We rent robots to small factories for machine tending and packing, and we want our own six-axis arm, about 300 a year. It has to carry 10 kg, with the load's centre up to 100 mm in front of the tool face, and reach 1,086 mm from the base axis to the wrist centre, because our guards and cell drawings are built round that. I need at least 200 degrees a second on the three big joints and 350 at the wrist, 300 degrees of turn at the base, and repeatability of 0.1 mm. It goes between machine doors, so nothing on it may be wider than 400 mm. Keep it under 105 kg for our workshop hoists.

It bolts to our tapped floor plates, four M12 on a 250 mm square. The tool face is ISO 9409-1-40-4-M6. A separate cabinet supplies 200 V servo power and 24 V. Customers want two 6 mm air lines and gripper signals near the wrist, with nothing dangling outside. Expect coolant mist, chips and rough handling. People will run it into its end stops at full speed, and that should cost us a small part, not an arm. My fitters must be able to re-zero it without a measuring rig and change any backup batteries without losing position.

Aim for a build cost of €14,000 without the cabinet. We have the usual machine shop, sheet metal, welding and paint. Forges, extruders, moulders, rubber firms, printers, die casters and sand or investment foundries are all within a day's drive.

---

**What the joints must hold**

The worst steady case is the arm stretched out level. The reach is made up of 150 mm from the base axis to J2, a 400 mm upper arm, and a forearm of 530 mm offset by 80 mm: 150 + 400 + √(530² + 80²) = 1,086 mm. The tool face stands 97 mm beyond the wrist centre, and the load's centre 100 mm beyond that.

- J2 sees 10 × 9.81 × 1.127 = 111 N m from the load. I estimate the links at 26 kg at 0.16 m, 9 at 0.5, 5 at 0.8 and 2 at 0.95, which adds 143 N m. That makes about 253 N m.
- J3 sees 10 × 9.81 × 0.727 = 71 N m from the load, and about 111 N m with its links.
- J4 and J5 see 10 × 9.81 × 0.197 = 19 N m, and about 20 with the wrist.

Repeatability of 0.1 mm at this reach rules out ordinary gearboxes with backlash. I use greased strain wave reducers, each with its own crossed-roller bearing and seal. Each of the six servos has a brake and an absolute encoder.

At 75% efficiency the J2 motor gives 4 × 100 × 0.75 = 300 N m. The 3.18 N m motor at J1 would give only 239 here, so J2 gets the larger one. J3 gives 1.91 × 1.2 × 100 × 0.75 = 172 N m. J4 and J5 share a 0.48 N m motor and are rated at 28 N m. The 0.32 N m motor that suits J6 would leave J5 at 19, which is too little.

**Keeping it inside 400 mm**

A J2 motor on the outside of its cheek would reach 106 + 160 = 266 mm from the middle. With 174 mm on the other side, that makes 440 mm. So the motor goes into the upper arm's barrel, directly behind its reducer, and its end runs out through the far bearing into the left cover. The arm is carried between two cheeks, by the reducer on the right and a 130 mm bore ball bearing on the left. The reducer's bearing locates the link. The stub slides in the far bearing with 1 mm of float, so the two don't fight.

J3's motor could sit on its own axis, but it would stick out sideways and load the arm's far end. I lay it across the upper arm, 204 mm back from J3, with a belt from a 25-tooth pulley to one of 30. J5's motor sits 136.5 mm behind its joint for the same reason: in line with the reducer it would stick far out of the slim fork. J6 is short enough to drive in line.

**Getting fourteen lines through the joints**

Hoses outside the arm snag on machine doors, so everything runs inside. That decides J1 and J4. Both get hollow reducers driven by belts from motors set to one side. A motor on the J1 axis would be simpler, but it would plug the middle of the joint, where cables twist instead of being dragged. The J1 motor hangs under a 15 mm steel deck in the base.

The harness is loose ETFE wires in braid, with two air tubes. It rises through J1, makes a slack loop in the left shoulder cover, runs along the J2 motor inside a drum, climbs the upper arm, enters the elbow through the hollow J3 stub and passes through J4. Ties hold it in each link, and a rubber bush in the shoulder, so it twists only in the free lengths between. Air and gripper signals end at two unions and a 17-pole socket under the forearm. Two keyed 42-pole connectors face the rear of the base.

**Housings at 300 a year**

The drives weigh about 30 kg, which leaves 75 for everything else. Iron housings with the same walls would weigh over two and a half times as much as aluminium, so iron is out. Pressure die casting would give thinner covers, but fifteen sets of dies can't be earned back at this volume and this cost. Milling the large hollow links from solid wastes most of the block. I sand-cast fifteen pieces in A356, heat-treat them, and mill every fit.

That asks for 1° of draft, 3 mm of stock on machined faces, and structural walls of mostly 6 to 9 mm. Covers are 4 mm, and the forearm's 3.2. The wrist nose is milled from 6061 because nearly every face on it is a fit. Motor plates are laser-cut steel with slots, so sliding the plate tensions the belt. Stubs, pins and shafts are turned steel.

**Surviving the end stops**

J1's peak of 670 N m acts on its stop pin at 108 mm radius: 6.2 kN. With a 27 mm lever, the 18 mm shank sees 6,200 × 27 / 573 = 292 MPa, well under the 650 MPa yield of quenched and tempered 42CrMo4. A full-speed crash carries an estimated 530 J. The shank's plastic moment is 650 × 18³ / 6 = 632 N m, so it bends 530 / 632 = 0.84 rad, or 48°, and absorbs the blow. A new pin is cheap, but it stands under the shoulder, so a fitter has to lift the arm off to screw it in.

J2 and J3 have less room. They use short C45 pins in polyurethane sleeves, which meet thick cast lugs. J4 and J5 have plain dowels in milled tracks, for overrun only.

**Zeroing, sealing and service**

For zeroing, a 6 mm pin passes through both links at J1 −100°, J2 0° and J3 0°. J4 zeroes across two flats, J5 on its stop, and J6 by the flange's pin hole. Three lithium cells feed the encoders through diodes, so they can be changed one at a time under a small lid. Covers seat on rubber or foam gaskets, each reducer has a grease nipple, and the base floor has a drain.

Assembly goes from the floor up. The J1 drive is built on its deck and lowered into the base. The shoulder follows, then the upper arm with its reducer already in. The elbow is set between the arm's cheeks, then come the forearm, the wrist, and the J6 drive built on its nose. The harness is threaded as the joints close, and most covers go on last.

**Check against the brief**

- Reach 1,086 mm: met.
- 10 kg at 100 mm: not met yet. By these sums the motors hold it, and J2 is the tightest at 253 of 300 N m, or 84%. But the shoulder's cheek would tire, as shown below, and the J2 motor's heat in its closed barrel must be worked out. The link masses still have to be weighed.
- Speed: met on gearing, with 276, 230 and 267 degrees a second at J1 to J3, 412 at J4 and J5, and 660 at J6, against 200 and 350. The motors are ordered for 5,600 rpm. The thinnest margin is J2's reducer, whose input turns at 230 / 6 × 100 = 3,833 rpm, against about 4,000 that I expect its size to allow in grease. At the 200 asked it turns at 3,333.
- Base turn: met, 340° against 300°.
- Width: met, 348 mm of 400 over the ribs on the shoulder covers.
- Mass: to be weighed on the first arm.
- Floor pattern, tool face, supply, air and signals: met, with 14 mm holes on a 250 mm square, four M6 on a 40 mm circle, 200 V and 24 V lines, two 6 mm tubes and 17 poles.
- Nothing dangling outside: missed at the wrist. The gripper's own short hoses and cable still cross the wrist outside, and only a hollow J6 drive would take them in. Will you accept them clamped to the forearm?
- Repeatability, sealing against mist and chips, rough handling, and full-speed crashes at J1: to be tested.
- Full-speed crashes at J2 and J3: not met yet. J2's 20.6 × 4.01² / 2 = 166 J must stop within 3°, or 0.052 rad, which takes 3,190 N m. That puts 75 × 3,190 / 738 = 324 MPa in the cheek's root, and A356 yields near 200. The root must be sized for this, and both joints' pins and lugs worked out.
- Full-speed crashes at J4 and J5: missed. Their dowels only catch an overrun. Both joints need replaceable pins in polyurethane sleeves, sized for the crash, which may cost some turn. The castings must grow outward round J4 to take its pin, and J5 then needs a pin hole for zeroing.
- Re-zeroing and battery change: provided for, to be tried by a fitter.
- Cost: not costed. Parts and assembly must be priced against the €14,000 before release. Sand casting, laser-cut plates, catalogue drives and the shared J4 and J5 motor serve it.

The weak spots are my own trades. J3 stops at −100° because the bridge that holds its motor is in the way. At the negative end the links themselves would meet only about 3° past the J2 and J3 stops, so those stops can't be softer. After a hard crash there, sleeve and pin are replaced and the cast lugs inspected. J2's amplifier is set to cap the joint at 450 N m. At the full 738 the tilt on J1's bearing would be an estimated 905 N m against a running limit of about 850. The cap leaves at most 905 − 288 = 617 and costs over half the acceleration of a level, loaded arm. The arm's outward pull while J1 turns comes on top. About the J1 axis, links and load make 26 × 0.31 + 9 × 0.65 + 5 × 0.95 + 2 × 1.1 + 10 × 1.277 = 33.6 kg m. At 276 degrees a second, or 4.82 rad/s, they pull with 33.6 × 4.82² = 781 N. J2 lies 0.225 m above the bearing, so this adds 176 N m and makes 793. J2 and J3 pull outward too when they swing the arm straight, with 25.8 kg m about J2 and 11.3 about J3. All three at full speed would pull with 781 + 25.8 × 4.01² + 11.3 × (8.67² − 4.01²) = 1,864 N, and 617 + 1,864 × 0.225 = 1,036 N m is over the limit. So near full reach the cabinet must also hold J1 to J3 to 200 degrees a second each when they swing together. They then pull with (33.6 + 25.8) × 3.49² + 11.3 × (6.98² − 3.49²) = 1,136 N, or 256 N m. The cap also lessens the arm's thrust on J2, 150 mm ahead of the J1 axis. With 20.6 kg m² about J2, that takes 288 / 20.6 × 25.8 × 0.15 = 54 N m off the 617, and leaves 617 − 54 + 256 = 819. With 2 kg m about J5, swinging that too at 7.19 rad/s adds 2 × (14.17² − 6.98²) = 304 N, or 68 N m. That makes 887, so near full reach J2's cap must come down further. The blend behind the shoulder's right cheek is the fatigue point, so the foundry pattern must keep it smooth. I estimate 75 MPa there at 738 N m. Under the cap, with the outward pull acting 144 mm above the blend, it is still 75 × (450 + 1,440 × 0.144) / 738 = 67 MPa. Sand-cast A356 endures only about 60 MPa, and a crack could drop the arm, so the cheek's root must also be thickened and its stress worked out again. The upper arm passes 5 mm inside the cheek and the harness cap stands 12 mm from it, so the new shape has to be worked out with both. The upper arm's thick places need X-rays on the first castings. And a new J1 or J4 belt means drawing the harness out of that joint.

**Open points**

The model below has none of these yet, and all three hold up its release:

- the thicker cheek root, sized for a J2 crash too
- the shared speed limit of J1 to J3 near full reach, with J2's lower cap
- the J4 and J5 crash stops

design.py (build123d, millimetres) builds the pieces and their assembly, and ends with product, the parts list, where each made piece names the folder of its shop programs. Part 1 of 5:

FILE: design.py
import math
from collections import namedtuple
from functools import cache

from build123d import *


# ---------------------------------------------------------------- axes
# In each link x is forward, y is along the pitch axes and z is up. Belts lie at -y (right), the harness at +y (left).
J2_AHEAD, J2_HEIGHT, UPPER_ARM, ELBOW_OFFSET, FOREARM, WRIST_LENGTH = 150, 450, 400, 80, 530, 97
POSE = dict(J1=0, J2=-10, J3=140, J4=0, J5=-38, J6=0)
RANGE = dict(J1=(-170, 170), J2=(-100, 135), J3=(-100, 160), J4=(-160, 160), J5=(-120, 120), J6=(-360, 360))
# The mechanical stops lie just beyond the range
OVERRUN = dict(J1=0.5, J2=0.5, J3=0.5, J4=3, J5=1)
STOP = {axis: (RANGE[axis][0] - past, RANGE[axis][1] + past) for axis, past in OVERRUN.items()}
# At these angles a pin passes through both links. J4 is zeroed across two flats, J5 on its stop, J6 by the flange's pin hole
ORIGIN, ORIGIN_PIN = dict(J1=-100, J2=0, J3=0), 6
X, Y, Z = Vector(1, 0, 0), Vector(0, 1, 0), Vector(0, 0, 1)
RIGHT, LEFT = -1, 1
SIDES = (RIGHT, LEFT)

# ---------------------------------------------------------------- shop sizes
DRAFT = math.tan(math.radians(1))
STOCK, LEAD_IN, BLEND, REAMER_ROOM = 3, 0.5, 4, 0.5
EDGE_BREAK = 0.3  # round the milled faces that a hand meets; it is cut but not drawn
GASKET_SHEET, GASKET = 0.6, 0.5  # as cut, and as squeezed
PLAY, WIDE_PLAY = 0.04, 0.14  # on the diameter: turned and bored pilots, milled pilots
PITCH = {3: 0.5, 4: 0.7, 5: 0.8, 6: 1, 8: 1.25, 10: 1.5, 12: 1.75, 24: 1.5}
UNION_PITCH = 1  # air unions and the hand socket are M12 x 1
CLEAR = {3: 3.4, 4: 4.5, 5: 5.5, 6: 6.6, 8: 9, 10: 11, 12: 14}
HEAD = {3: 5.5, 4: 7, 5: 8.5, 6: 10, 8: 13, 10: 16}
KEY = {3: 2.5, 4: 3, 5: 4, 6: 5, 8: 6, 10: 8}
DOWEL = {3: 8, 4: 10, 6: 16}  # ISO 2338: length by diameter
# Beside a close pilot the pin is a diamond pin. Its shank is pressed in, and its head bears on two lands, which leaves it about 0.08 toward the pilot and away
DIAMOND_GRIP, DIAMOND_PLAY, DIAMOND_LAND = 0.02, 0.03, {3: 0.5, 4: 0.7, 6: 1}
COVER_WALL, COVER_BOSS, COVER_COUNTERBORE = 4, 7, 8.5

# ---------------------------------------------------------------- drives
Bolts = namedtuple("Bolts", "circle count size start", defaults=(0,))
Key = namedtuple("Key", "width length sunk middle")  # DIN 6885 A; a motor comes with its key
Servo = namedtuple("Servo", "name square length pilot bolts shaft reach flange key")
SERVO_80 = Servo("Servo 80", 80, 142, 70, Bolts(90, 4, 5, 45), 19, 35, 8, Key(6, 25, 3.5, 20.5))
SERVO_60 = Servo("Servo 60", 60, 145, 50, Bolts(70, 4, 4, 45), 14, 30, 7, Key(5, 20, 3, 19))
SERVO_40L = Servo("Servo 40L", 40, 102, 30, Bolts(46, 4, 3, 45), 8, 25, 5, Key(3, 14, 1.8, 16.5))
# A motor that carries a reducer's cam has a flat and a tapped end in place of the key.
SERVO_80L, SERVO_40 = SERVO_80._replace(name="Servo 80L", length=160, key=None), SERVO_40L._replace(name="Servo 40", length=90, key=None)
SHAFT_SCREW, CAM_WEB = {19: 5, 8: 3}, 2
BRAKE_AT, ENCODER_AT, PLUG_HEIGHT, FLAT = 0.6, 0.84, 7, 1

# Cup-type strain wave units: z runs from the input face to the output face. A motor's shaft ends at tip, where a screw holds the cam on it.
# One pin clocks the housing (pin) and another the output (output_pin).
Cup = namedtuple("Cup", "outside flange nose housing length gear cam cup output centre bolts output_bolts pin output_pin shaft tip", defaults=(0,))
J2_GEAR = Cup(160, 31, 127, 71, 72, 104, (9, 21), 48, 100, 32, Bolts(144, 8, 8, 22.5), Bolts(68, 8, 10), Bolts(144, 1, 6), Bolts(84, 1, 6, 22.5), SERVO_80L.shaft, 21)
J3_GEAR = Cup(138, 26, 113, 57, 62, 84, (9, 20), 40, 80, 26, Bolts(125, 12, 6), Bolts(55, 8, 10), Bolts(126, 1, 6, 15), Bolts(68, 1, 6, 22.5), 14)
J5_GEAR = Cup(79, 9, 63, 23, 26, 50, (9, 14), 16, 42, 12, Bolts(71, 6, 4), Bolts(27, 8, 4), Bolts(71, 1, 3, 30), Bolts(35, 1, 3, 22.5), 8)  # one screw stands midway between the belt's spans
J6_GEAR = Cup(62, 10.5, 49, 21.5, 26.5, 42, (1.5, 9.5), 12.5, 40, 11, Bolts(56, 8, 3), Bolts(17, 4, 4), None, Bolts(30, 1, 4), SERVO_40.shaft, 16.5)
# Hat-type hollow units: z runs from the mounting face to the circular spline's face.
Hat = namedtuple("Hat", "outside flange spline length gear spigot shaft bore reach bolts output_bolts guide_bolts pin output_pin")
J1_GEAR = Hat(170, 33, 140, 56, 104, 100, 59, 46, 36, Bolts(158, 12, 6), Bolts(122, 12, 6, 15), Bolts(64, 3, 4, 60), Bolts(158, 1, 6, 15), Bolts(122, 1, 6, 180))
J4_GEAR = Hat(90, 22, 72, 34, 52, 50, 30, 21, 30, Bolts(84, 12, 3), Bolts(62, 12, 3), Bolts(32, 3, 3), Bolts(83, 1, 3, 195), Bolts(62, 1, 3, 15))
HAT_SPIGOT, CAP_SPIGOT, O_RING, J2_ADAPTER = 4, 8, 1.5, 14
# An O-ring's groove: its width, its depth in a face and in a spigot, and how far along a cap's spigot it lies
O_RING_WIDTH, O_RING_DEPTH, O_RING_SUNK, O_RING_AT = 2, 1.1, 1.25, 5.5
FACE_RING = {"J2 motor": 73, "J4 port": 4, "J6 motor": 33, "J6 seat": 45}  # bores of the O-rings that lie in a face
# The hollow units are ordered with a grease inlet and an outlet: J1's in its lid, under the harness cap, J4's in its mounting face.
J1_PORTS, J4_PORTS, HAT_LID = Bolts(84, 2, 6, 270), [(31, side * 10.5) for side in SIDES], 5

# Catalogue HTD pulleys, bought bored. hub: diameter and length, with two set screws; washer: diameter, thickness and how deep it is sunk, under an end screw
Pulley = namedtuple("Pulley", "pitch teeth width bore screw key hub washer flanged", defaults=(None, None, False))
BELT_WIDTH = {18: 15, 12: 9, 8: 6}  # by the width of its pulleys
J1_WHEEL, J1_PINION = Pulley(5, 48, 18, J1_GEAR.shaft, (5, 6), None, (75, 10)), Pulley(5, 32, 18, SERVO_80.shaft, (5, 6), SERVO_80.key, (36, 8), flanged=True)
J3_WHEEL, J3_PINION = Pulley(5, 30, 12, 12, (4, 10), Key(4, 8, 2.5, 4.1), washer=(15, 1, 3.5)), Pulley(5, 25, 12, SERVO_60.shaft, (4, 6), SERVO_60.key, (30, 8), flanged=True)
J4_WHEEL, J5_WHEEL = Pulley(3, 48, 8, J4_GEAR.shaft, (3, 5), None, (40, 8)), Pulley(3, 30, 8, 7, (3, 8), Key(2, 6, 1.2, 3.1), washer=(9, 0.8, 1.5))
WRIST_PINION = Pulley(3, 30, 8, SERVO_40L.shaft, (3, 5), SERVO_40L.key, (20, 6), flanged=True)
HTD = {5: dict(line=0.57, groove=3.2, depth=2.2, tip=0.45, back=1.7), 3: dict(line=0.38, groove=1.9, depth=1.3, tip=0.28, back=1.2)}
PULLEY_FLANGE, FLANGE_HEIGHT = 0.75, 1.8
BELT = dict(J1=350, J3=545, J4=225, J5=363)


def tip_radius(pulley):
    return pulley.pitch * pulley.teeth / math.tau - HTD[pulley.pitch]["line"]


def centre_distance(length, wheel, pinion):
    free = length - wheel.pitch * (wheel.teeth + pinion.teeth) / 2
    return (free + math.sqrt(free ** 2 - 8 * (wheel.pitch * (wheel.teeth - pinion.teeth) / math.tau) ** 2)) / 4


J1_CENTRES = centre_distance(BELT["J1"], J1_WHEEL, J1_PINION)
J3_CENTRES = centre_distance(BELT["J3"], J3_WHEEL, J3_PINION)
J4_CENTRES = centre_distance(BELT["J4"], J4_WHEEL, WRIST_PINION)
J5_CENTRES = centre_distance(BELT["J5"], J5_WHEEL, WRIST_PINION)

# shaft, seat: the diameters that it sits on and in. No bearing is pressed on both rings: a seat larger than its ring takes retaining compound.
Bearing = namedtuple("Bearing", "bore outside width shaft seat")
B6826, B6816, B6808 = Bearing(130, 165, 18, 129.97, 165.08), Bearing(80, 100, 10, 79.98, 99.98), Bearing(40, 52, 7, 39.984, 51.986)
B6802, B688 = Bearing(15, 24, 5, 15.01, 24.02), Bearing(8, 16, 5, 8.008, 16.02)
# The reducer's bearing locates each link. The stub slides into the far bearing, which floats on it.
END_FLOAT = 1
Stub = namedtuple("Stub", "bearing pilot bore length outside flange bolts")
J2_STUB = Stub(B6826, 132, 121, 40, 160, 10, Bolts(146, 8, 6, 22.5))
J3_STUB = Stub(B6816, 82, 68, 24, 106, 6, Bolts(94, 6, 5))
J5_STUB = Stub(B6808, 42, 33, 16, 64, 4, Bolts(54, 4, 4, 45))
J2_HUB_BOLTS, J2_HUB_PIN = Bolts(146, 12, 8, 15), Bolts(146, 1, 6)

# Stops: where the pin stands round its axis, and its diameter over its sleeve
J1_STOP, J2_STOP, J3_STOP, J4_STOP, J5_STOP = Bolts(216, 1, 22, 180), Bolts(180, 1, 30, 120), Bolts(141, 1, 24, -50), Bolts(113, 1, 6, 270), Bolts(80, 1, 8, 180)
# The J1 pin stays elastic under the drive's peak. In a crash at full speed it takes up the 530 J of arm, load and drive, bends 48 degrees at most and is replaced.
J1_STOP_THREAD, J1_STOP_COLLAR, J1_STOP_SHANK, J1_STOP_SLEEVE = (24, 14), (38, 5), (18, 41), 16
# The J2 and J3 pins, each part as diameter and length. Their polyurethane sleeves cushion an overrun; a crash at speed crushes the sleeve, and the pin still holds the link.
Pin = namedtuple("Pin", "head body nose")
J2_PIN, J3_PIN = Pin((35, 3), (31, 17), (20, 24)), Pin((29, 3), (25, 17), (16, 20))
J2_ORIGIN, J3_ORIGIN = Bolts(186, 1, ORIGIN_PIN, -90), Bolts(144, 1, ORIGIN_PIN, 120)

# ---------------------------------------------------------------- machined features
# "way" points out of the metal. A flat or seat is given by the middle of its floor, holes and O-ring grooves by their mouths, a rebate by its (x, z) outline.
Flat = namedtuple("Flat", "name at way length width depth radius turn", defaults=(0, 0))
Seat = namedtuple("Seat", "name at way diameter depth cored lead_in through", defaults=(0, LEAD_IN, False))
Holes = namedtuple("Holes", "name points way diameter depth kind through pitch", defaults=("drill", False, None))
Track = namedtuple("Track", "name at way radius width depth start end")
Boss = namedtuple("Boss", "name at way diameter depth spare")
Groove = namedtuple("Groove", "name at way diameter width depth")
Rebate = namedtuple("Rebate", "name floor way outline inset depth")


def facing(at, way):
    """The plane at a point that looks along way."""
    return Plane(at, x_dir=Y if abs(way.X) > 0.5 else X - way * way.X, z_dir=way)


def polar(radius, angle):
    return radius * math.cos(math.radians(angle)), radius * math.sin(math.radians(angle))


def ring(bolts, at=(0, 0, 0), way=Z):
    return [facing(at, way).from_local_coords(polar(bolts.circle / 2, bolts.start + k * 360 / bolts.count)) for k in range(bolts.count)]


def corners(u, v):
    return [(u, v), (-u, v), (-u, -v), (u, -v)]


def at_y(points, y):
    return [(x, y, z) for x, z in points]


def at_z(points, z):
    return [(x, y, z) for x, y in points]


def tapped(name, points, way, size, depth, through=False, pitch=None):
    return Holes(name, points, way, size, depth, "tap", through, pitch or PITCH[size])


def clearance(name, points, way, size, depth):
    return Holes(name, points, way, CLEAR[size], depth, "drill", True)


def dowel_hole(bolts, at, axis, way):
    return Holes("dowel hole", ring(bolts, at, axis), way, bolts.size, DOWEL[bolts.size] / 2 + 0.5, "ream")


def face_groove(bore, at, way):
    return Groove("O-ring groove", at, way, bore + O_RING, O_RING_WIDTH, O_RING_DEPTH)


def swung(bolts, angle):
    return bolts._replace(start=bolts.start + angle)


def stop_track(stop, at, way, play, depth, turns):
    """The groove whose ends a stop pin meets when it has swung through turns."""
    short = math.degrees(2 * play / stop.circle)
    return Track("stop track", at, way, stop.circle / 2, stop.size + 2 * play, depth, stop.start + min(turns) + short, stop.start + max(turns) - short)


def track_arcs(track):
    """Start, middle and end of the four arcs round a track, anticlockwise."""
    r, angles = track.width / 2, (track.start, (track.start + track.end) / 2, track.end)
    outer, inner = ([Vector(polar(track.radius + side * r, angle)) for angle in angles] for side in (1, -1))
    first, last = (Vector(polar(track.radius, angle)) + Vector(polar(r, angle + turn)) for angle, turn in ((track.start, -90), (track.end, 90)))
    return [outer, (outer[2], last, inner[2]), inner[::-1], (inner[0], first, outer[0])]


def half_section(points):
    """The face that is revolved about z, from (radius, z) corners."""
    return Face(Wire.make_polygon([(r, 0, z) for r, z in points]))


def band(inner, outer, low, high):
    return (inner, low), (outer, low), (outer, high), (inner, high)


def cutters(feature):
    """What one machined feature takes away."""
    if isinstance(feature, Flat):
        floor = Face.make_rect(feature.length, feature.width)
        floor = floor.fillet_2d(feature.radius, floor.vertices()) if feature.radius else floor
        return [Solid.extrude(facing(feature.at, feature.way) * floor.rotate(Axis.Z, feature.turn), feature.way * feature.depth)]
    if isinstance(feature, Track):
        floor = Face(Wire([Edge.make_three_point_arc(*arc) for arc in track_arcs(feature)]))
        return [Solid.extrude(facing(feature.at, feature.way) * floor, feature.way * feature.depth)]
    if isinstance(feature, Rebate):
        return [Solid.extrude(across(feature.floor) * outline(feature.outline, feature.inset), feature.way * feature.depth)]
    r, depth = feature.diameter / 2, feature.depth
    if isinstance(feature, Boss):
        section, points = band(r, r + feature.spare, 0, depth), [feature.at]
    elif isinstance(feature, Groove):
        section, points = band(r - feature.width / 2, r + feature.width / 2, -depth, 0), [feature.at]
    elif isinstance(feature, Seat):
        mouth = [(r, depth - feature.lead_in), (r + feature.lead_in, depth)] if feature.lead_in else [(r, depth)]
        section, points = [(0, 0), (r, 0), *mouth, (0, depth)], [feature.at]
    elif feature.through or feature.kind == "counterbore":
        section, points = [(0, 0), (r, 0), (r, -depth), (0, -depth)], feature.points
    elif feature.kind == "flat ream":
        section, points = [(0, 0), (r, 0), (r, -depth), (r - 0.1, -depth), (r - 0.1, -depth - REAMER_ROOM), (0, -depth - REAMER_ROOM)], feature.points
    elif feature.kind == "drill":
        section, points = [(0, 0), (r, 0), (r, -depth), (0, -depth - 0.6 * r)], feature.points
    else:
        pilot, end = (r - feature.pitch / 2, depth + 2 * feature.pitch) if feature.kind == "tap" else (r - 0.1, depth + 1)
        section, points = [(0, 0), (r, 0), (r, -depth), (pilot, -depth), (pilot, -end), (0, -end - 0.6 * pilot)], feature.points
    tool = Solid.revolve(half_section(section), 360, Axis.Z)
    return [facing(point, feature.way) * tool for point in points]


def machine(*features):
    for feature in features:
        add(cutters(feature), mode=Mode.SUBTRACT)


def machined(skin, room, cuts):
    """A casting: its skin, less the room that the core leaves, less what is milled."""
    with BuildPart() as part:
        add(skin)
        add(room, mode=Mode.SUBTRACT)
        machine(*cuts)
    return part.part


# ---------------------------------------------------------------- sketches and drafted bodies
def outline(circles, inset=0):
    """The face bounded by arcs (u, v, radius) and their tangents, anticlockwise; a negative radius is a hollow."""
    circles = [(Vector(u, v), r - inset) for u, v, r in circles]
    normals = []
    for (a, ra), (b, rb) in zip(circles, circles[1:] + circles[:1]):
        along, lean = (b - a).normalized(), (ra - rb) / (b - a).length
        normals.append(along * lean + along.cross(Z) * math.sqrt(max(round(1 - lean ** 2, 12), 0)))
    rim = []
    for k, (centre, r) in enumerate(circles):
        onward, onward_r = circles[(k + 1) % len(circles)]
        rim.append(Edge.make_tangent_arc(centre + normals[k - 1] * r, Z.cross(normals[k - 1]), centre + normals[k] * r))
        start, end = centre + normals[k] * r, onward + normals[k] * onward_r
        if (end - start).length > 0.001:
            rim.append(Edge.make_line(start, end))
    return Face(Wire(rim))


def oblong(u0, u1, v0, v1, r):
    return [(u1 - r, v1 - r, r), (u0 + r, v1 - r, r), (u0 + r, v0 + r, r), (u1 - r, v0 + r, r)]


def crowned(u0, crown0, u1, crown1, half, radius=0):
    """A section with flat sides at v = +-half, and ends that bulge beyond u0 and u1."""
    face = Face(Wire([Edge.make_three_point_arc((u1, -half), (u1 + crown1, 0), (u1, half)), Edge.make_line((u1, half), (u0, half)),
                      Edge.make_three_point_arc((u0, half), (u0 - crown0, 0), (u0, -half)), Edge.make_line((u0, -half), (u1, -half))]))
    return face.fillet_2d(radius, face.vertices()) if radius else face


def lofted(sections, ruled=False):
    return Solid.make_loft([section.outer_wire() for section in sections], ruled)


def across(y):
    return Plane.XZ.offset(-y)


def slab(circles, y0, y1, inset=0, true_at=0, draft=DRAFT):
    """An (x, z) outline from y0 to y1. It has its true size at +-true_at, and draft away from y = 0."""
    levels = (y0, 0, y1) if y0 * y1 < 0 and draft else (y0, y1)
    return lofted([across(y) * outline(circles, inset + (abs(y) - true_at) * draft) for y in levels], True)


def tower(circles, z0, z1, inset=0, draft=DRAFT):
    """An (x, y) outline from z0 to z1, with draft away from z0."""
    return lofted([Plane.XY.offset(z) * outline(circles, inset + abs(z - z0) * draft) for z in (z0, z1)], True)


def prism(points, y0, y1):
    """An (x, z) polygon from y0 to y1."""
    return Solid.extrude(Face(Wire.make_polygon(at_y(points, y0))), Y * (y1 - y0))


def rod(at, way, diameter, length, draft=0):
    if draft:
        return Solid.make_cone(diameter / 2, diameter / 2 - length * draft, length, facing(at, way))
    return Solid.make_cylinder(diameter / 2, length, facing(at, way))


def block(x0, x1, y0, y1, z0, z1):
    return Solid.make_box(abs(x1 - x0), abs(y1 - y0), abs(z1 - z0), Plane((min(x0, x1), min(y0, y1), min(z0, z1))))


def chamfered(points, size=LEAD_IN):
    """An anticlockwise (radius, z) section with a chamfer on each square outside corner."""
    out = []
    for before, corner, after in zip(points[-1:] + points[:-1], points, points[1:] + points[:1]):
        into, onward = Vector(corner) - Vector(before), Vector(after) - Vector(corner)
        if corner[0] > 0 and into.normalized().cross(onward.normalized()).Z > 0.99:
            leg = min(size, 0.4 * into.length, 0.4 * onward.length)
            out += [tuple(Vector(corner) - into.normalized() * leg)[:2], tuple(Vector(corner) + onward.normalized() * leg)[:2]]
        else:
            out.append(corner)
    return out


# ---------------------------------------------------------------- base
FOOT, FOOT_HEIGHT, DRUM, BASE_TOP, BASE_REAR, BASE_WALL, EAR_UNDERSIDE, EAR_EDGE = 296, 27, 276, 206, -150, 9, 182, 5
ANCHORS, PIN_HOLES = corners(125, 125), [(98, side * 131, 0) for side in SIDES]
DRUM_PLAN = [(0, 0, DRUM / 2), (-97, 132, 8), (-97, -132, 8)]
EAR_PLAN = [(133, 97, 10), (20, 95, 38), (20, -95, 38), (133, -97, 10)]
NECK_PLAN = oblong(BASE_REAR - 2 * STOCK, -60, -103, 103, 8)
DECK, DECK_THICKNESS, DECK_OPENING = 256, 15, 222
DECK_SEAT = BASE_TOP - DECK_THICKNESS
J1_SEAL_GROOVE, J1_SEAL_LIP, DRAIN_AT, DRAIN = (261, 4), 268, (-100, 0), 6  # the groove lies round the deck
DECK_SCREWS = [polar(120, angle) for angle in range(-150, 151, 30)]
DECK_PIN, J1_ORIGIN = Bolts(240, 1, 6, 15), Bolts(314, 1, ORIGIN_PIN, -45)
BOTTOM_PLATE, BOTTOM_RECESS, BOTTOM_SHEET, BOTTOM_BOLTS = 254, 5, 1.9, Bolts(238, 6, 4, 30)
BOX_SCREWS = [(y, z + 90) for y, z in corners(82, 60)]
TRAY_SCREWS = [(BASE_REAR, y, 132) for y in (-78, 78)]
DECK_TAPS = tapped("deck screws", at_z(DECK_SCREWS, DECK_SEAT), Z, 8, 17)
BOTTOM_TAPS = tapped("bottom plate screws", ring(BOTTOM_BOLTS, (0, 0, BOTTOM_RECESS)), -Z, 4, 10)
BOX_TAPS = tapped("connector box screws", [(BASE_REAR, y, z) for y, z in BOX_SCREWS], -X, 4, 10)
TRAY_TAPS = tapped("battery tray screws", TRAY_SCREWS, -X, 4, 9)
EARTH_TAPS = tapped("earth screws", [(BASE_REAR, y, 25) for y in (-56, -30)], -X, 4, 9)
DRUM_PLUG = tapped("plug", [(DRUM / 2, 14, 54)], X, 6, BASE_WALL + 3, True)
BASE_CUTS = [
    Flat("mounting face", (0, 0, 0), -Z, 320, 304, STOCK),
    Seat("bottom plate recess", (0, 0, BOTTOM_RECESS), -Z, BOTTOM_PLATE + 1, BOTTOM_RECESS, DECK_OPENING),
    Flat("drain channel", (BASE_REAR + 10, DRAIN_AT[1], 2), -Z, 44, 10, 2, 4.5),
    clearance("anchor holes", at_z(ANCHORS, 0), -Z, 12, FOOT_HEIGHT),
    Holes("locating pin holes", PIN_HOLES, -Z, 8, FOOT_HEIGHT, "ream", True),
    BOTTOM_TAPS,
    Flat("top face", (0, 0, BASE_TOP), Z, 320, 290, STOCK),
    Seat("J1 seal groove", (0, 0, BASE_TOP - J1_SEAL_GROOVE[1]), Z, *J1_SEAL_GROOVE, DECK_OPENING),
    Seat("deck seat", (0, 0, DECK_SEAT), Z, DECK, DECK_THICKNESS - J1_SEAL_GROOVE[1], DECK_OPENING, 0),
    DECK_TAPS, dowel_hole(DECK_PIN, (0, 0, DECK_SEAT), Z, Z),
    Holes("origin hole", ring(swung(J1_ORIGIN, ORIGIN["J1"]), (0, 0, BASE_TOP)), Z, ORIGIN_PIN, 10, "ream"),
    tapped("transport holes", [(x, side * y, BASE_TOP) for x, y in ((130, 96), (-89, 124)) for side in SIDES], Z, 10, 15),
    Flat("connector box face", (BASE_REAR, 0, BASE_TOP / 2), -X, 210, BASE_TOP + 2, 2 * STOCK + 1),
    BOX_TAPS, TRAY_TAPS, EARTH_TAPS, DRUM_PLUG,
    Flat("datum edge", (FOOT / 2 - 2, 0, 3), X, 130, 24, STOCK, 4),
    tapped("earth hole", [(0, -FOOT / 2, 14)], -Y, 6, 12)]


@cache
def base_skin():
    with BuildPart() as skin:
        add(tower(oblong(-FOOT / 2, FOOT / 2, -FOOT / 2, FOOT / 2, 18), -STOCK, FOOT_HEIGHT))
        fillet(skin.edges().group_by(Axis.Z)[-1], 2.5)
        add(tower(DRUM_PLAN, FOOT_HEIGHT, BASE_TOP + STOCK))
        fillet(skin.faces().filter_by(Plane.XY).sort_by(Axis.Z)[1].inner_wires()[0].edges(), 6)
        add(tower(NECK_PLAN, -STOCK, BASE_TOP + STOCK))
        ears = tower(EAR_PLAN, EAR_UNDERSIDE, BASE_TOP + STOCK)
        add(ears.fillet(EAR_EDGE, ears.edges().group_by(Axis.Z)[0]))
    return skin.part


@cache
def base_room():
    inside, ledge = DRUM / 2 - BASE_WALL, DECK_SEAT - 24
    with BuildPart() as room:
        add(tower([(0, 0, inside), (-81, 116, 15), (-81, -116, 15)], FOOT_HEIGHT - 6, ledge))
        fillet(room.edges().group_by(Axis.Z)[0] + room.edges().group_by(Axis.Z)[-1], 5)
        add(rod((0, 0, -STOCK), Z, DECK_OPENING, BASE_TOP + 2 * STOCK))
        add(tower(oblong(-134, -60, -90, 90, 10), FOOT_HEIGHT - 6, ledge, draft=0))
        add(tower(oblong(-119, -60, -48, 48, 20), FOOT_HEIGHT - 19, BASE_TOP + STOCK, draft=0))  # way in for the J1 motor
        extrude(Plane.YZ.offset(-120) * outline(oblong(-70, 70, 36, 150, 10)), 40, dir=-X)  # window for the harness, and for a key to the J1 belt's tension screws
    return room.part


def make_base():
    return machined(base_skin(), base_room(), BASE_CUTS)


# ---------------------------------------------------------------- shoulder
SKIRT, SKIRT_BOTTOM, PLATFORM_BOTTOM, LEDGE_TOP, PLATFORM_TOP, PLATFORM_FRONT = 280, 208, 225, 273, 276, 147
CHEEK_INNER, CHEEK_OUTER, SHOULDER_FACE, BARREL, BARREL_END = 86, 106, 171, 220, 84
J1_OUTPUT = BASE_TOP + J1_GEAR.length
PLATFORM_PLAN = [(126, 92, 22), (0, 0, SKIRT / 2 + 2), (126, -92, 22)]
SHOULDER_OUTLINE = [(J2_AHEAD, J2_HEIGHT, BARREL / 2), (44, 351, 27), (-5, 304, -30), (40, 289, 14), (112, 305, 30)]
CHEEK_REAR, GUSSET = 31.5, 30  # behind each cheek a gusset of this radius runs out tangent to the platform
GUSSET_TOE = CHEEK_REAR - GUSSET
CHEEK_ROOT = [(PLATFORM_FRONT, 326, 4), (CHEEK_REAR + 4, 326, 4), (GUSSET_TOE, PLATFORM_TOP + GUSSET, -GUSSET), (GUSSET_TOE - 4, PLATFORM_TOP - 8, 8), (PLATFORM_FRONT, 259, 4)]
CHEEK_INSET, GUTTER_Y, GUTTER = 5.5, 75, 8
SKIRT_BORE, ROOF_UNDERSIDE, ROOF_REAR, ROOT_FILLET = 260, 250, -40, 10
J1_LUG_BOTTOM, J1_LUG_HALF, J1_LUG_BORE = 233, (30, 18), 177  # the J1 stop runs into a pocket in each side of this block, which is wider at its free end
J1_POCKETS = [stop_track(J1_STOP, (0, 0, ROOF_UNDERSIDE - 1), -Z, 1, ROOF_UNDERSIDE - 1 - J1_LUG_BOTTOM, (end, end - math.copysign(12, end))) for end in STOP["J1"]]
SHOULDER_SCREWS = [(94, 530), (202, 533), (248, 445), (176, 350), (102, 285), (36, 298), (46, 438)]
HARNESS_AT = (78, 292)
HARNESS_WINDOW = [(HARNESS_AT[0] + x, HARNESS_AT[1] + z, 8) for x, z in corners(12, 3)]
CAP_SCREWS = [(x, side * y) for x, y in ((-82, 36), (114, 31)) for side in SIDES]
CAP_FOAM_SHEET, CAP_FOAM = 4, 2.8  # under the harness cap, as cut and as squeezed
CAP_RIM = PLATFORM_TOP + CAP_FOAM
J1_BOLT_FACE = PLATFORM_TOP - 2
J1_SCREW_FACE = Seat("J1 screw face", (0, 0, J1_BOLT_FACE), Z, 138, PLATFORM_TOP - J1_BOLT_FACE, J1_GEAR.spigot, 0)
CORNER_HOLE = (138, -108, 268)  # it starts on a spot face in the rounded corner
TRANSPORT_HOLES = [(137, side * 52) for side in SIDES]
J1_OUTPUT_HOLES = clearance("J1 output screws", ring(J1_GEAR.output_bolts, (0, 0, J1_OUTPUT)), -Z, 6, J1_BOLT_FACE - J1_OUTPUT)
CAP_TAPS = tapped("harness cap screws", at_z(CAP_SCREWS, CAP_RIM), Z, 4, 12 + CAP_FOAM, True)
J2_HUB_TAPS = tapped("hub screws", ring(J2_HUB_BOLTS, (J2_AHEAD, -CHEEK_OUTER, J2_HEIGHT), Y), -Y, 8, CHEEK_OUTER - CHEEK_INNER, True)
J2_STUB_TAPS = tapped("stub screws", ring(J2_STUB.bolts, (J2_AHEAD, CHEEK_OUTER, J2_HEIGHT), Y), Y, 6, 12)
SHOULDER_COVER_TAPS = {side: tapped("cover screws", at_y(SHOULDER_SCREWS, side * CHEEK_OUTER), Y * side, 4, 10) for side in SIDES}
SHOULDER_EARTH = tapped("earth screw", ring(Bolts(J1_GEAR.output_bolts.circle, 1, 4, -30), (0, 0, J1_OUTPUT)), -Z, 4, J1_BOLT_FACE - J1_OUTPUT, True)
SHOULDER_CUTS = [
    Flat("skirt", (0, 0, SKIRT_BOTTOM), -Z, SKIRT + 4, SKIRT + 4, 2 * STOCK),
    Seat("J1 output face", (0, 0, J1_OUTPUT), -Z, J1_GEAR.spline + 8, STOCK, J1_GEAR.spigot - 2 * STOCK, 0),
    Seat("J1 pilot", (0, 0, PLATFORM_TOP), -Z, J1_GEAR.spigot, PLATFORM_TOP - J1_OUTPUT, J1_GEAR.spigot - 2 * STOCK, through=True),
    J1_OUTPUT_HOLES, dowel_hole(J1_GEAR.output_pin, (0, 0, J1_OUTPUT), Z, -Z), SHOULDER_EARTH, *J1_POCKETS,
    Holes("origin hole", ring(J1_ORIGIN, (0, 0, PLATFORM_BOTTOM)), -Z, ORIGIN_PIN, PLATFORM_TOP - PLATFORM_BOTTOM, "ream", True),
    Seat("corner spot face", CORNER_HOLE, -Y, 7, 5, 0, 0), tapped("corner hole", [CORNER_HOLE], -Y, 4, 6),
    J1_SCREW_FACE, CAP_TAPS,
    Holes("transport hole reliefs", at_z(TRANSPORT_HOLES, PLATFORM_BOTTOM), -Z, CLEAR[10], PLATFORM_TOP - PLATFORM_BOTTOM - 15, "counterbore"),
    tapped("transport holes", at_z(TRANSPORT_HOLES, PLATFORM_TOP - 15), -Z, 10, 15, True),
    *[cut for side in SIDES for cut in (
        Flat("cheek face", (126, side * CHEEK_OUTER, LEDGE_TOP + 153), Y * side, 292, 304, STOCK, 10),
        Seat("J2 bore", (J2_AHEAD, side * CHEEK_INNER, J2_HEIGHT), Y * side, J2_STUB.pilot, CHEEK_OUTER - CHEEK_INNER, J2_STUB.pilot - 2 * STOCK, through=True),
        SHOULDER_COVER_TAPS[side])],
    Seat("stop head recess", *ring(J2_STOP, (J2_AHEAD, J2_PIN.head[1] - CHEEK_OUTER, J2_HEIGHT), Y), -Y, J2_PIN.head[0] + 1, J2_PIN.head[1], 0, 0),
    Seat("stop pin bore", *ring(J2_STOP, (J2_AHEAD, -CHEEK_INNER, J2_HEIGHT), Y), -Y, *J2_PIN.body, through=True),
    Holes("origin hole", ring(J2_ORIGIN, (J2_AHEAD, -CHEEK_OUTER, J2_HEIGHT), Y), -Y, ORIGIN_PIN, CHEEK_OUTER - CHEEK_INNER, "ream", True),
    dowel_hole(J2_HUB_PIN, (J2_AHEAD, -CHEEK_OUTER, J2_HEIGHT), Y, -Y), J2_HUB_TAPS, J2_STUB_TAPS]


@cache
def shoulder_skin():
    outer = CHEEK_OUTER + STOCK
    with BuildPart() as skin:
        add([slab(oblong(-160, 160, PLATFORM_BOTTOM - 5, LEDGE_TOP + 1, 4), -150, 150), block(-160, 160, -CHEEK_INNER, CHEEK_INNER, 250, PLATFORM_TOP)])
        add([slab(CHEEK_ROOT, side * CHEEK_INNER, side * outer, 0, CHEEK_INNER) for side in SIDES])
        add(tower(PLATFORM_PLAN, PLATFORM_BOTTOM - 5, 350, draft=0) & slab(oblong(-160, PLATFORM_FRONT, PLATFORM_BOTTOM, 340, 4), -150, 150), mode=Mode.INTERSECT)
        add(rod((0, 0, SKIRT_BOTTOM - 8), Z, SKIRT, 35) & slab(oblong(-160, 160, SKIRT_BOTTOM - 5, 250, 5), -150, 150))
        add([slab(SHOULDER_OUTLINE, side * CHEEK_INNER, side * outer, CHEEK_INSET, CHEEK_INNER) for side in SIDES])
        toe = ROOT_FILLET - CHEEK_INNER  # the right cheek takes J2's torque, and is filleted on its inside too
        hollows = [rod((0, toe, PLATFORM_TOP + ROOT_FILLET), X, 2 * ROOT_FILLET, PLATFORM_FRONT), rod((GUSSET_TOE, 0, PLATFORM_TOP + GUSSET), -Y, 2 * GUSSET, outer)]
        add(block(GUSSET_TOE, PLATFORM_FRONT - 4, -CHEEK_INNER, toe, PLATFORM_TOP, PLATFORM_TOP + ROOT_FILLET) - hollows)
        for side in SIDES:  # gutters beside the cheeks
            add(Plane.YZ * tower([(side * GUTTER_Y, PLATFORM_TOP + z, GUTTER / 2) for z in (-2, 4)], PLATFORM_FRONT - 20, PLATFORM_FRONT, draft=0), mode=Mode.SUBTRACT)
        add([rod(point, Z, 11, CAP_FOAM) for point in at_z(CAP_SCREWS, PLATFORM_TOP)])  # pads that set the squeeze of the cap's gasket
    return skin.part


@cache
def shoulder_room():
    ceiling = PLATFORM_TOP - 12
    with BuildPart() as room:
        add(tower([(112, 88, 16), (10, 60, 60), (10, -60, 60), (112, -88, 16)], PLATFORM_BOTTOM + 10, ceiling, draft=0))
        add(rod((0, 0, SKIRT_BOTTOM - 8), Z, SKIRT_BORE, ceiling - SKIRT_BOTTOM + 8))
        add(rod((0, 0, J1_OUTPUT - STOCK), Z, J1_GEAR.spline + 4, 10), mode=Mode.SUBTRACT)
        with Locations((0, 0, ceiling)), PolarLocations(110, 2, 150, 120):
            Box(68, 8, 2 * (ceiling - ROOF_UNDERSIDE), mode=Mode.SUBTRACT)  # ribs
        reliefs = [rod((0, 0, J1_OUTPUT), -Z, J1_GEAR.spline + 14, 20), *[rod(point, -Z, 22, 20) for point in at_z(CAP_SCREWS[2:], ceiling)]]
        add(block(ROOF_REAR, 150, -150, 150, ROOF_UNDERSIDE, ceiling) - reliefs, mode=Mode.SUBTRACT)  # thick roof under the cheeks
        for end, half in zip((J1_STOP.circle / 2, SKIRT / 2), J1_LUG_HALF):
            add(block(70, end, -half, half, J1_LUG_BOTTOM, ceiling) - rod((0, 0, J1_LUG_BOTTOM), Z, J1_LUG_BORE, 40), mode=Mode.SUBTRACT)
        add(rod((0, 0, J1_OUTPUT - 10), Z, J1_GEAR.spigot - 2 * STOCK, PLATFORM_TOP - J1_OUTPUT + 10))
    return room.part


def shoulder_openings(past=0):
    """The cored holes in the cheeks."""
    reach = CHEEK_OUTER + STOCK + past
    return [*[rod((J2_AHEAD, side * 80, J2_HEIGHT), Y * side, J2_STUB.pilot - 2 * STOCK, reach - 80, DRAFT) for side in SIDES],
            slab(HARNESS_WINDOW, 80, reach, 0, CHEEK_OUTER)]


def make_shoulder():
    with BuildPart() as part:
        add(shoulder_skin())
        add(shoulder_room(), mode=Mode.SUBTRACT)
        add(shoulder_openings(), mode=Mode.SUBTRACT)
        machine(*SHOULDER_CUTS)
    return part.part


# ---------------------------------------------------------------- upper arm: origin on J2, z toward J3
ARM_HALF, ARM_WALL, FORK_INNER, FORK_FLOOR, FORK_SEAT, FORK_OUTER, ARM_FACE = 81, 7, 72.5, 80, 83, 116, 140
J3_BELT_ANGLE, J3_MOTOR_FACE = 13.5, 104
J3_MOTOR = (-polar(J3_CENTRES, J3_BELT_ANGLE)[1], UPPER_ARM - polar(J3_CENTRES, J3_BELT_ANGLE)[0])
TEARDROP = [(0, UPPER_ARM, 92), (*J3_MOTOR, 53)]
TEARDROP_SCREWS = [(22, 480), (77, 369), (26, 257), (-57, 159.5), (-88, 281), (-83, 403)]
# z, rear, its crown, front, its crown
ARM_ROWS = [(15, -102, 3, 92, 8), (60, -109, 4, 75, 22), (103, -110, 4, 56, 20), (147, -106, 4, 43, 19), (189, -99, 4, 31, 21), (225, -91, 4, 18, 23), (258, -66, 4, 8, 24)]
BRIDGE_TOP = [Plane((-61, 0, 245.5), z_dir=Z.rotate(Axis.Y, -slope)) for slope in (10, 25)]
# z, floor, half width
SCOOP_ROWS = [(108, 76, 20), (124, 53, 36), (150, 37, 46), (175, 24, 55), (200, 12, 64), (232, -4, 67), (264, -44, 69)]
J2_WEB = (J2_GEAR.length - BARREL_END + J2_ADAPTER, J2_GEAR.length - BARREL_END + 32)
J2_WEB_HOLE, J2_LUG_BORE, J2_LUG_BACK, J2_LUG_END, J3_STOP_SEAT = 120, 168, 68, 20, FORK_INNER + J3_PIN.body[1]
J2_FEED_RIB = oblong(-16, 16, -BARREL / 2, -83, 4)  # a riser on the barrel's end feeds the reducer's seat through it
J2_TRACK_FLOOR = CHEEK_INNER - J2_PIN.nose[1] - 1.5
J2_TRACK = stop_track(J2_STOP._replace(start=-J2_STOP.start), (0, -J2_TRACK_FLOOR, 0), -Y, 0.5, BARREL_END - J2_TRACK_FLOOR, STOP["J2"])
CHEEK_LUG, CHEEK_LUG_LEAN, CHEEK_LUG_WIDTH = [(5, 102, 3), (-5, 102, 3), (-10, 88, 3), (10, 88, 3)], 26, 11  # on the left cheek's rim, about J3
WEB_TIES, ARM_TIE = tapped("tie screws", at_y([polar(67, angle) for angle in (180, 90)], J2_WEB[1]), Y, 6, 10), tapped("tie screw", [(-12, 92, 276)], Y, 6, 10)
J3_PLATE_SCREWS = [(u, side * 39) for u in (0, 48) for side in SIDES]
J3_MOTOR_PLANE = Plane((J3_MOTOR[0], -J3_MOTOR_FACE, J3_MOTOR[1]), x_dir=(-J3_MOTOR[0], 0, UPPER_ARM - J3_MOTOR[1]), z_dir=-Y)
J2_GEAR_TAPS = tapped("J2 reducer screws", ring(J2_GEAR.bolts, (0, J2_WEB[0], 0), Y), -Y, 8, J2_WEB[1] - J2_WEB[0], True)
J3_GEAR_TAPS = tapped("J3 reducer screws", ring(J3_GEAR.bolts, (0, -FORK_SEAT, UPPER_ARM), Y), -Y, 6, FORK_SEAT - FORK_INNER, True)
J3_STUB_TAPS = tapped("stub screws", ring(J3_STUB.bolts, (0, FORK_SEAT, UPPER_ARM), Y), Y, 5, FORK_SEAT - FORK_INNER, True)
J3_PLATE_TAPS = tapped("motor plate screws", [J3_MOTOR_PLANE.from_local_coords(p) for p in J3_PLATE_SCREWS], -Y, 5, 13)
ARM_COVER_TAPS = {side: tapped("cover screws", at_y(TEARDROP_SCREWS, side * FORK_OUTER), Y * side, 4, 10) for side in SIDES}
UPPER_ARM_CUTS = [
    *[cut for side in SIDES for cut in (
        Flat("cover face", (-5, side * FORK_OUTER, 320), Y * side, 200, 352, STOCK),
        Seat("barrel end", (0, side * BARREL_END, 0), Y * side, BARREL + 4, STOCK, 156, 0),
        Seat("J3 face", (0, side * FORK_SEAT, UPPER_ARM), Y * side, (J3_STUB if side == LEFT else J3_GEAR).outside + 6, *((J3_STOP_SEAT + STOCK - FORK_SEAT, 72) if side == LEFT else (STOCK, 104)), 0),
        ARM_COVER_TAPS[side])],
    Seat("J2 adapter seat", (0, J2_WEB[0], 0), -Y, J2_GEAR.outside, 5, J2_WEB_HOLE, 0),
    J2_TRACK,
    Holes("origin hole", ring(swung(J2_ORIGIN, -ORIGIN["J2"]), (0, -BARREL_END, 0), Y), -Y, ORIGIN_PIN, 10, "ream"),
    dowel_hole(J2_GEAR.pin, (0, J2_WEB[0], 0), Y, -Y), dowel_hole(J3_GEAR.pin, (0, -FORK_SEAT, UPPER_ARM), Y, -Y)._replace(depth=FORK_SEAT - FORK_INNER, through=True),
    Seat("J3 reducer bore", (0, -FORK_INNER, UPPER_ARM), -Y, J3_GEAR.nose - PLAY + WIDE_PLAY, FORK_SEAT - FORK_INNER, J3_GEAR.nose - 2 * STOCK, through=True),
    *[Seat("motor plate pad", point, -Y, 13.5, STOCK, 0, 0) for point in J3_PLATE_TAPS.points],
    J2_GEAR_TAPS, J3_GEAR_TAPS, J3_PLATE_TAPS,
    Seat("J2 bearing seat", (0, BARREL_END - B6826.width, 0), Y, B6826.seat, B6826.width, 156),
    Seat("J3 stub bore", (0, FORK_INNER, UPPER_ARM), Y, J3_STUB.pilot, FORK_SEAT - FORK_INNER, J3_STUB.pilot - 2 * STOCK, through=True),
    Seat("stop head face", *ring(J3_STOP, (0, J3_STOP_SEAT, UPPER_ARM), Y), Y, J3_PIN.head[0] + 1, STOCK, 0, 0),
    Seat("stop pin bore", *ring(J3_STOP, (0, FORK_INNER, UPPER_ARM), Y), Y, *J3_PIN.body, through=True),
    Holes("origin hole", ring(J3_ORIGIN, (0, FORK_FLOOR, UPPER_ARM), Y), Y, ORIGIN_PIN, FORK_FLOOR - FORK_INNER, "ream", True),
    Seat("tie pad", *ARM_TIE.points, Y, 21, STOCK, 0, 0),
    J3_STUB_TAPS, WEB_TIES, ARM_TIE]


def arm_body(wall=0):
    rows = [(ARM_ROWS[0][0] + wall, *ARM_ROWS[0][1:]), *ARM_ROWS[1:-1], (ARM_ROWS[-1][0] - wall, *ARM_ROWS[-1][1:])]
    body = lofted([Plane.XY.offset(z) * crowned(rear + wall, c0, front - wall, c1, ARM_HALF - wall, 4) for z, rear, c0, front, c1 in rows])
    return body.split(BRIDGE_TOP[0].offset(-wall), Keep.BOTTOM).split(BRIDGE_TOP[1].offset(-wall), Keep.BOTTOM)


def arm_scoop(wall=0):
    """The hollow in the upper arm's front, into which the elbow folds."""
    sections = []
    for z, floor, half in SCOOP_ROWS:
        floor, half, mouth = floor - wall, half + wall, 110
        trough = Edge.make_bezier((mouth, half), (floor, half), (floor, half), (floor, 0), weights=[1, 1.2, 1.2, 1])
        sections.append(Plane.XY.offset(z - wall / 2) * Face(Wire([trough, trough.mirror(Plane.XZ), Edge.make_line((mouth, -half), (mouth, half))])))
    return lofted(sections)


@cache
def upper_arm_skin():
    with BuildPart() as skin:
        add(arm_body())
        add(arm_scoop(), mode=Mode.SUBTRACT)
        fillet(skin.edges(Select.NEW), BLEND)
        for side in SIDES:
            add(slab(TEARDROP, side * FORK_INNER, side * (FORK_OUTER + STOCK), 0, FORK_OUTER))
        add(Pos(0, 0, UPPER_ARM) * Rot(0, CHEEK_LUG_LEAN, 0) * slab(CHEEK_LUG, FORK_INNER, FORK_INNER + CHEEK_LUG_WIDTH, 0, FORK_INNER))
        end = BARREL_END + STOCK
        revolve(Plane((0, 0, 0), x_dir=-Z, z_dir=Y) * half_section([(0, -end), (BARREL / 2, -end), (BARREL / 2 + end * DRAFT, 0), (BARREL / 2, end), (0, end)]), Axis.Y)
    return skin.part

@cache
def upper_arm_room():
    outer = FORK_OUTER + STOCK
    with BuildPart() as room:
        add(arm_body(ARM_WALL))
        add(arm_scoop(ARM_WALL), mode=Mode.SUBTRACT)
        add(rod((0, J2_WEB[0] + 12, 0), -Y, BARREL - 2, 100), mode=Mode.SUBTRACT)  # this drum shuts the reducer's open pocket off from the arm's inside
        add(rod((0, 78, 0), -Y, BARREL - 2 * ARM_WALL, 78 + BARREL_END + STOCK))
        lug = [(0, 0), *[polar(BARREL, angle) for angle in (J2_TRACK.start - 2, 90, J2_TRACK.end + 2)]]
        add(prism(lug, -BARREL_END - STOCK, -J2_LUG_BACK), mode=Mode.SUBTRACT)
        for end, on in ((J2_TRACK.start, -1), (J2_TRACK.end, 1)):  # each end of the lug is as deep as the buffer
            add(prism([(0, 0), *[polar(BARREL, end + on * angle) for angle in (2, J2_LUG_END)]], -J2_LUG_BACK, -J2_TRACK_FLOOR), mode=Mode.SUBTRACT)
            add(rod(*at_y([polar(J2_TRACK.radius, end)], -J2_TRACK_FLOOR), -Y, J2_TRACK.width - 2 * STOCK, J2_TRACK.depth + STOCK))
        add([rod((0, J2_WEB[0] - 5, 0), Y, J2_GEAR.outside + 10, J2_WEB[1] - J2_WEB[0] + 5), rod((0, J2_WEB[0] + 2, 0), Y, BARREL - ARM_WALL, 10)], mode=Mode.SUBTRACT)
        add(rod((0, BARREL_END, 0), -Y, B6826.outside + 15, B6826.width + 4), mode=Mode.SUBTRACT)
        add(slab(J2_FEED_RIB, J2_WEB[0] + 2, BARREL_END, draft=0), mode=Mode.SUBTRACT)
        add([rod((0, -10, 0), Y, J2_WEB_HOLE, 40), rod((0, -BARREL_END - STOCK, 0), Y, J2_LUG_BORE, 30), rod((0, 50, 0), Y, 156, BARREL_END + STOCK - 50)])
        for side, boss, bore, post in ((RIGHT, J3_GEAR.outside, J3_GEAR.nose, 11), (LEFT, J3_STUB.outside, J3_STUB.pilot, 13)):  # the metal comes in through the left posts
            add(slab(TEARDROP, side * FORK_FLOOR, side * outer, ARM_WALL - 1, FORK_OUTER))
            add(rod((J3_MOTOR[0], side * 40, J3_MOTOR[1]), Y * side, 84, 45))
            add(rod((0, side * FORK_FLOOR, UPPER_ARM), Y * side, boss + 4, FORK_SEAT + STOCK - FORK_FLOOR), mode=Mode.SUBTRACT)
            add(rod((0, side * FORK_INNER, UPPER_ARM), Y * side, bore - 2 * STOCK, 20))
            add([rod(point, Y * side, post, outer - FORK_FLOOR + 4) for point in at_y(TEARDROP_SCREWS, side * (FORK_FLOOR - 4))], mode=Mode.SUBTRACT)
        add([rod(*ring(J3_STOP, (0, J3_STOP_SEAT + STOCK, UPPER_ARM), Y), -Y, J3_PIN.body[0] + 14, 18), rod(Vector(*ARM_TIE.points) + Y * STOCK, -Y, 18, 18)], mode=Mode.SUBTRACT)
        for u, v in J3_PLATE_SCREWS:
            add(J3_MOTOR_PLANE * tower([(u, v, 6), (u, 1.5 * v, 6)], FORK_FLOOR - J3_MOTOR_FACE, -1, draft=0), mode=Mode.SUBTRACT)
            add(J3_MOTOR_PLANE * rod((u, v, -1), Z, 11, STOCK), mode=Mode.SUBTRACT)
    return room.part


def make_upper_arm():
    return machined(upper_arm_skin(), upper_arm_room(), UPPER_ARM_CUTS)


# ---------------------------------------------------------------- elbow: origin on the J4 axis, above J3
ELBOW_HALF, ELBOW_WALL, ELBOW_HUB, ELBOW_END, J4_SEAT, J4_WALL = 70, 6, 180, 269, 232, 12
# x, bottom, its crown, top, its crown
ELBOW_ROWS = [(-100, -85, 5, 52, 11), (212, -85, 5, 52, 11), (244, -61, 4, 52, 11), (ELBOW_END + STOCK, -61, 4, 52, 11)]
# z, rear, its crown
DOME_ROWS = [(-95, -55, 4), (-45, -74, 7), (-10, -50, 26), (15, -20, 38), (38, 11, 43), (66, 56, 44)]
LID_SLOPE, LID_HEIGHT, LID_END = 2.7, 35, 230
LID_PLANE = Plane((0, 0, LID_HEIGHT), x_dir=X.rotate(Axis.Y, -LID_SLOPE), z_dir=Z.rotate(Axis.Y, -LID_SLOPE))
LID_SCREWS = [(-19, 0), *[(x, side * y) for x, y in ((12, 61), (116, 63), (223, 63)) for side in SIDES]]
LID_OPENING = [(207, 48, 8), (40, 12, 44), (40, -12, 44), (207, -48, 8)]
J3_OUTPUT = J3_GEAR.length - J3_GEAR.flange - FORK_SEAT
J3_WEB, J4_MOTOR_FACE, J4_BELT_ANGLE, BRACKET_SEAT, J4_SEAL = 14, 187, 10, 24, (J4_GEAR.spline, 100, 10)
J4_BORE, J4_SEAL_SEAT, J3_TRACK_FLOOR, J4_STOP_STANDS = 97, ELBOW_END - LEAD_IN - J4_SEAL[2], FORK_INNER - J3_PIN.nose[1] - 1.5, 6
BRACKET_SCREWS = [(174, side * 46) for side in SIDES]
PAD_X, PAD_TOP = 249, 64
J3_OUTPUT_HOLES = clearance("J3 output screws", ring(J3_GEAR.output_bolts, (0, J3_OUTPUT, -ELBOW_OFFSET), Y), -Y, 10, J3_WEB)
J4_GEAR_TAPS = tapped("J4 reducer screws", ring(J4_GEAR.bolts, (J4_SEAT, 0, 0), X), X, 3, 9)
BRACKET_TAPS = tapped("motor bracket screws", at_z(BRACKET_SCREWS, BRACKET_SEAT), Z, 5, 11, True)
LID_TAPS = tapped("lid screws", [LID_PLANE.from_local_coords(p) for p in LID_SCREWS], LID_PLANE.z_dir, 4, 8)
ELBOW_TIE = tapped("tie screw", [(100, 42, 0)], Z, 6, ELBOW_WALL, True)
J3_TRACK = stop_track(J3_STOP, (0, J3_TRACK_FLOOR, -ELBOW_OFFSET), Y, 1, ELBOW_HALF - J3_TRACK_FLOOR, [90 - end for end in STOP["J3"]])
# From a nipple in the left side, grease goes through the J4 wall into the reducer, and comes back to a plug above it
J4_GREASE = tapped("grease holes", [(J4_SEAT - J4_WALL / 2, ELBOW_HALF, z) for _, z in J4_PORTS], Y, 6, 10)
J4_PORT_SEATS = Holes("O-ring seats", [(J4_SEAT, y, z) for y, z in J4_PORTS], X, FACE_RING["J4 port"] + 2 * O_RING, O_RING_DEPTH, "counterbore")
ELBOW_CUTS = [
    Seat("J3 reducer room", (0, J3_OUTPUT - 3, -ELBOW_OFFSET), -Y, J3_GEAR.nose + 3, ELBOW_HALF + J3_OUTPUT - 3, 30),
    Seat("J3 output seat", (0, J3_OUTPUT, -ELBOW_OFFSET), -Y, J3_GEAR.output, 3, 30),
    J3_OUTPUT_HOLES, dowel_hole(J3_GEAR.output_pin, (0, J3_OUTPUT, -ELBOW_OFFSET), Y, -Y),
    Flat("origin mark", (ELBOW_END - 4, 1.5 - ELBOW_HALF, -14), -Y, 14, 11, 2, 2.5),
    J3_TRACK,
    Holes("origin hole", ring(swung(J3_ORIGIN, 90 - ORIGIN["J3"]), (0, ELBOW_HALF, -ELBOW_OFFSET), Y), Y, ORIGIN_PIN, 10, "ream"),
    Seat("J3 bearing seat", (0, FORK_SEAT - J3_STUB.length, -ELBOW_OFFSET), Y, B6816.seat, ELBOW_HALF - FORK_SEAT + J3_STUB.length, 93),
    Seat("J3 screw face", (0, J3_OUTPUT + J3_WEB, -ELBOW_OFFSET), Y, 76, 2, 30, 0),
    J4_GREASE, Holes("grease ways", J4_GREASE.points, Y, 5, ELBOW_HALF - J4_PORTS[0][0] + 1),
    Flat("roll joint face", (ELBOW_END, 0, 0), X, 144, 136, STOCK),
    Seat("J4 seal seat", (J4_SEAL_SEAT, 0, 0), X, J4_SEAL[1], ELBOW_END - J4_SEAL_SEAT, J4_BORE - 2 * STOCK),
    Seat("J4 reducer room", (J4_SEAT, 0, 0), X, J4_BORE, J4_SEAL_SEAT - J4_SEAT, J4_GEAR.spigot - 2 * STOCK, 0),
    stop_track(J4_STOP, (ELBOW_END - J4_STOP_STANDS, 0, 0), X, 0.5, J4_STOP_STANDS, STOP["J4"]),
    Seat("J4 pilot", (J4_SEAT - J4_WALL, 0, 0), X, J4_GEAR.spigot, J4_WALL, J4_GEAR.spigot - 2 * STOCK, through=True),
    J4_GEAR_TAPS, dowel_hole(J4_GEAR.pin, (J4_SEAT, 0, 0), X, X),
    J4_PORT_SEATS, Holes("grease ports", J4_PORT_SEATS.points, X, 3, J4_WALL / 2),
    *[Seat("bracket pad", point, Z, 18, STOCK, 0, 0) for point in BRACKET_TAPS.points],
    BRACKET_TAPS, ELBOW_TIE,
    tapped("accessory holes", [(PAD_X - 4, side * 14, PAD_TOP + 0.5) for side in SIDES], Z, 4, 7),
    Flat("lid seat", LID_PLANE.from_local_coords((LID_END - 140, 0)), LID_PLANE.z_dir, 280, 164, 22, 10),
    LID_TAPS]


def roll_section(x, bottom, low_crown, top, high_crown, wall=0):
    return Plane((x, 0, 0), x_dir=Z, z_dir=X) * crowned(bottom + wall, low_crown, top - wall, high_crown, ELBOW_HALF - wall, 5)


def elbow_dome(wall=0):
    return lofted([Plane.XY.offset(z) * crowned(rear + 1.4 * wall, crown, 300, 5, ELBOW_HALF + 2) for z, rear, crown in DOME_ROWS])
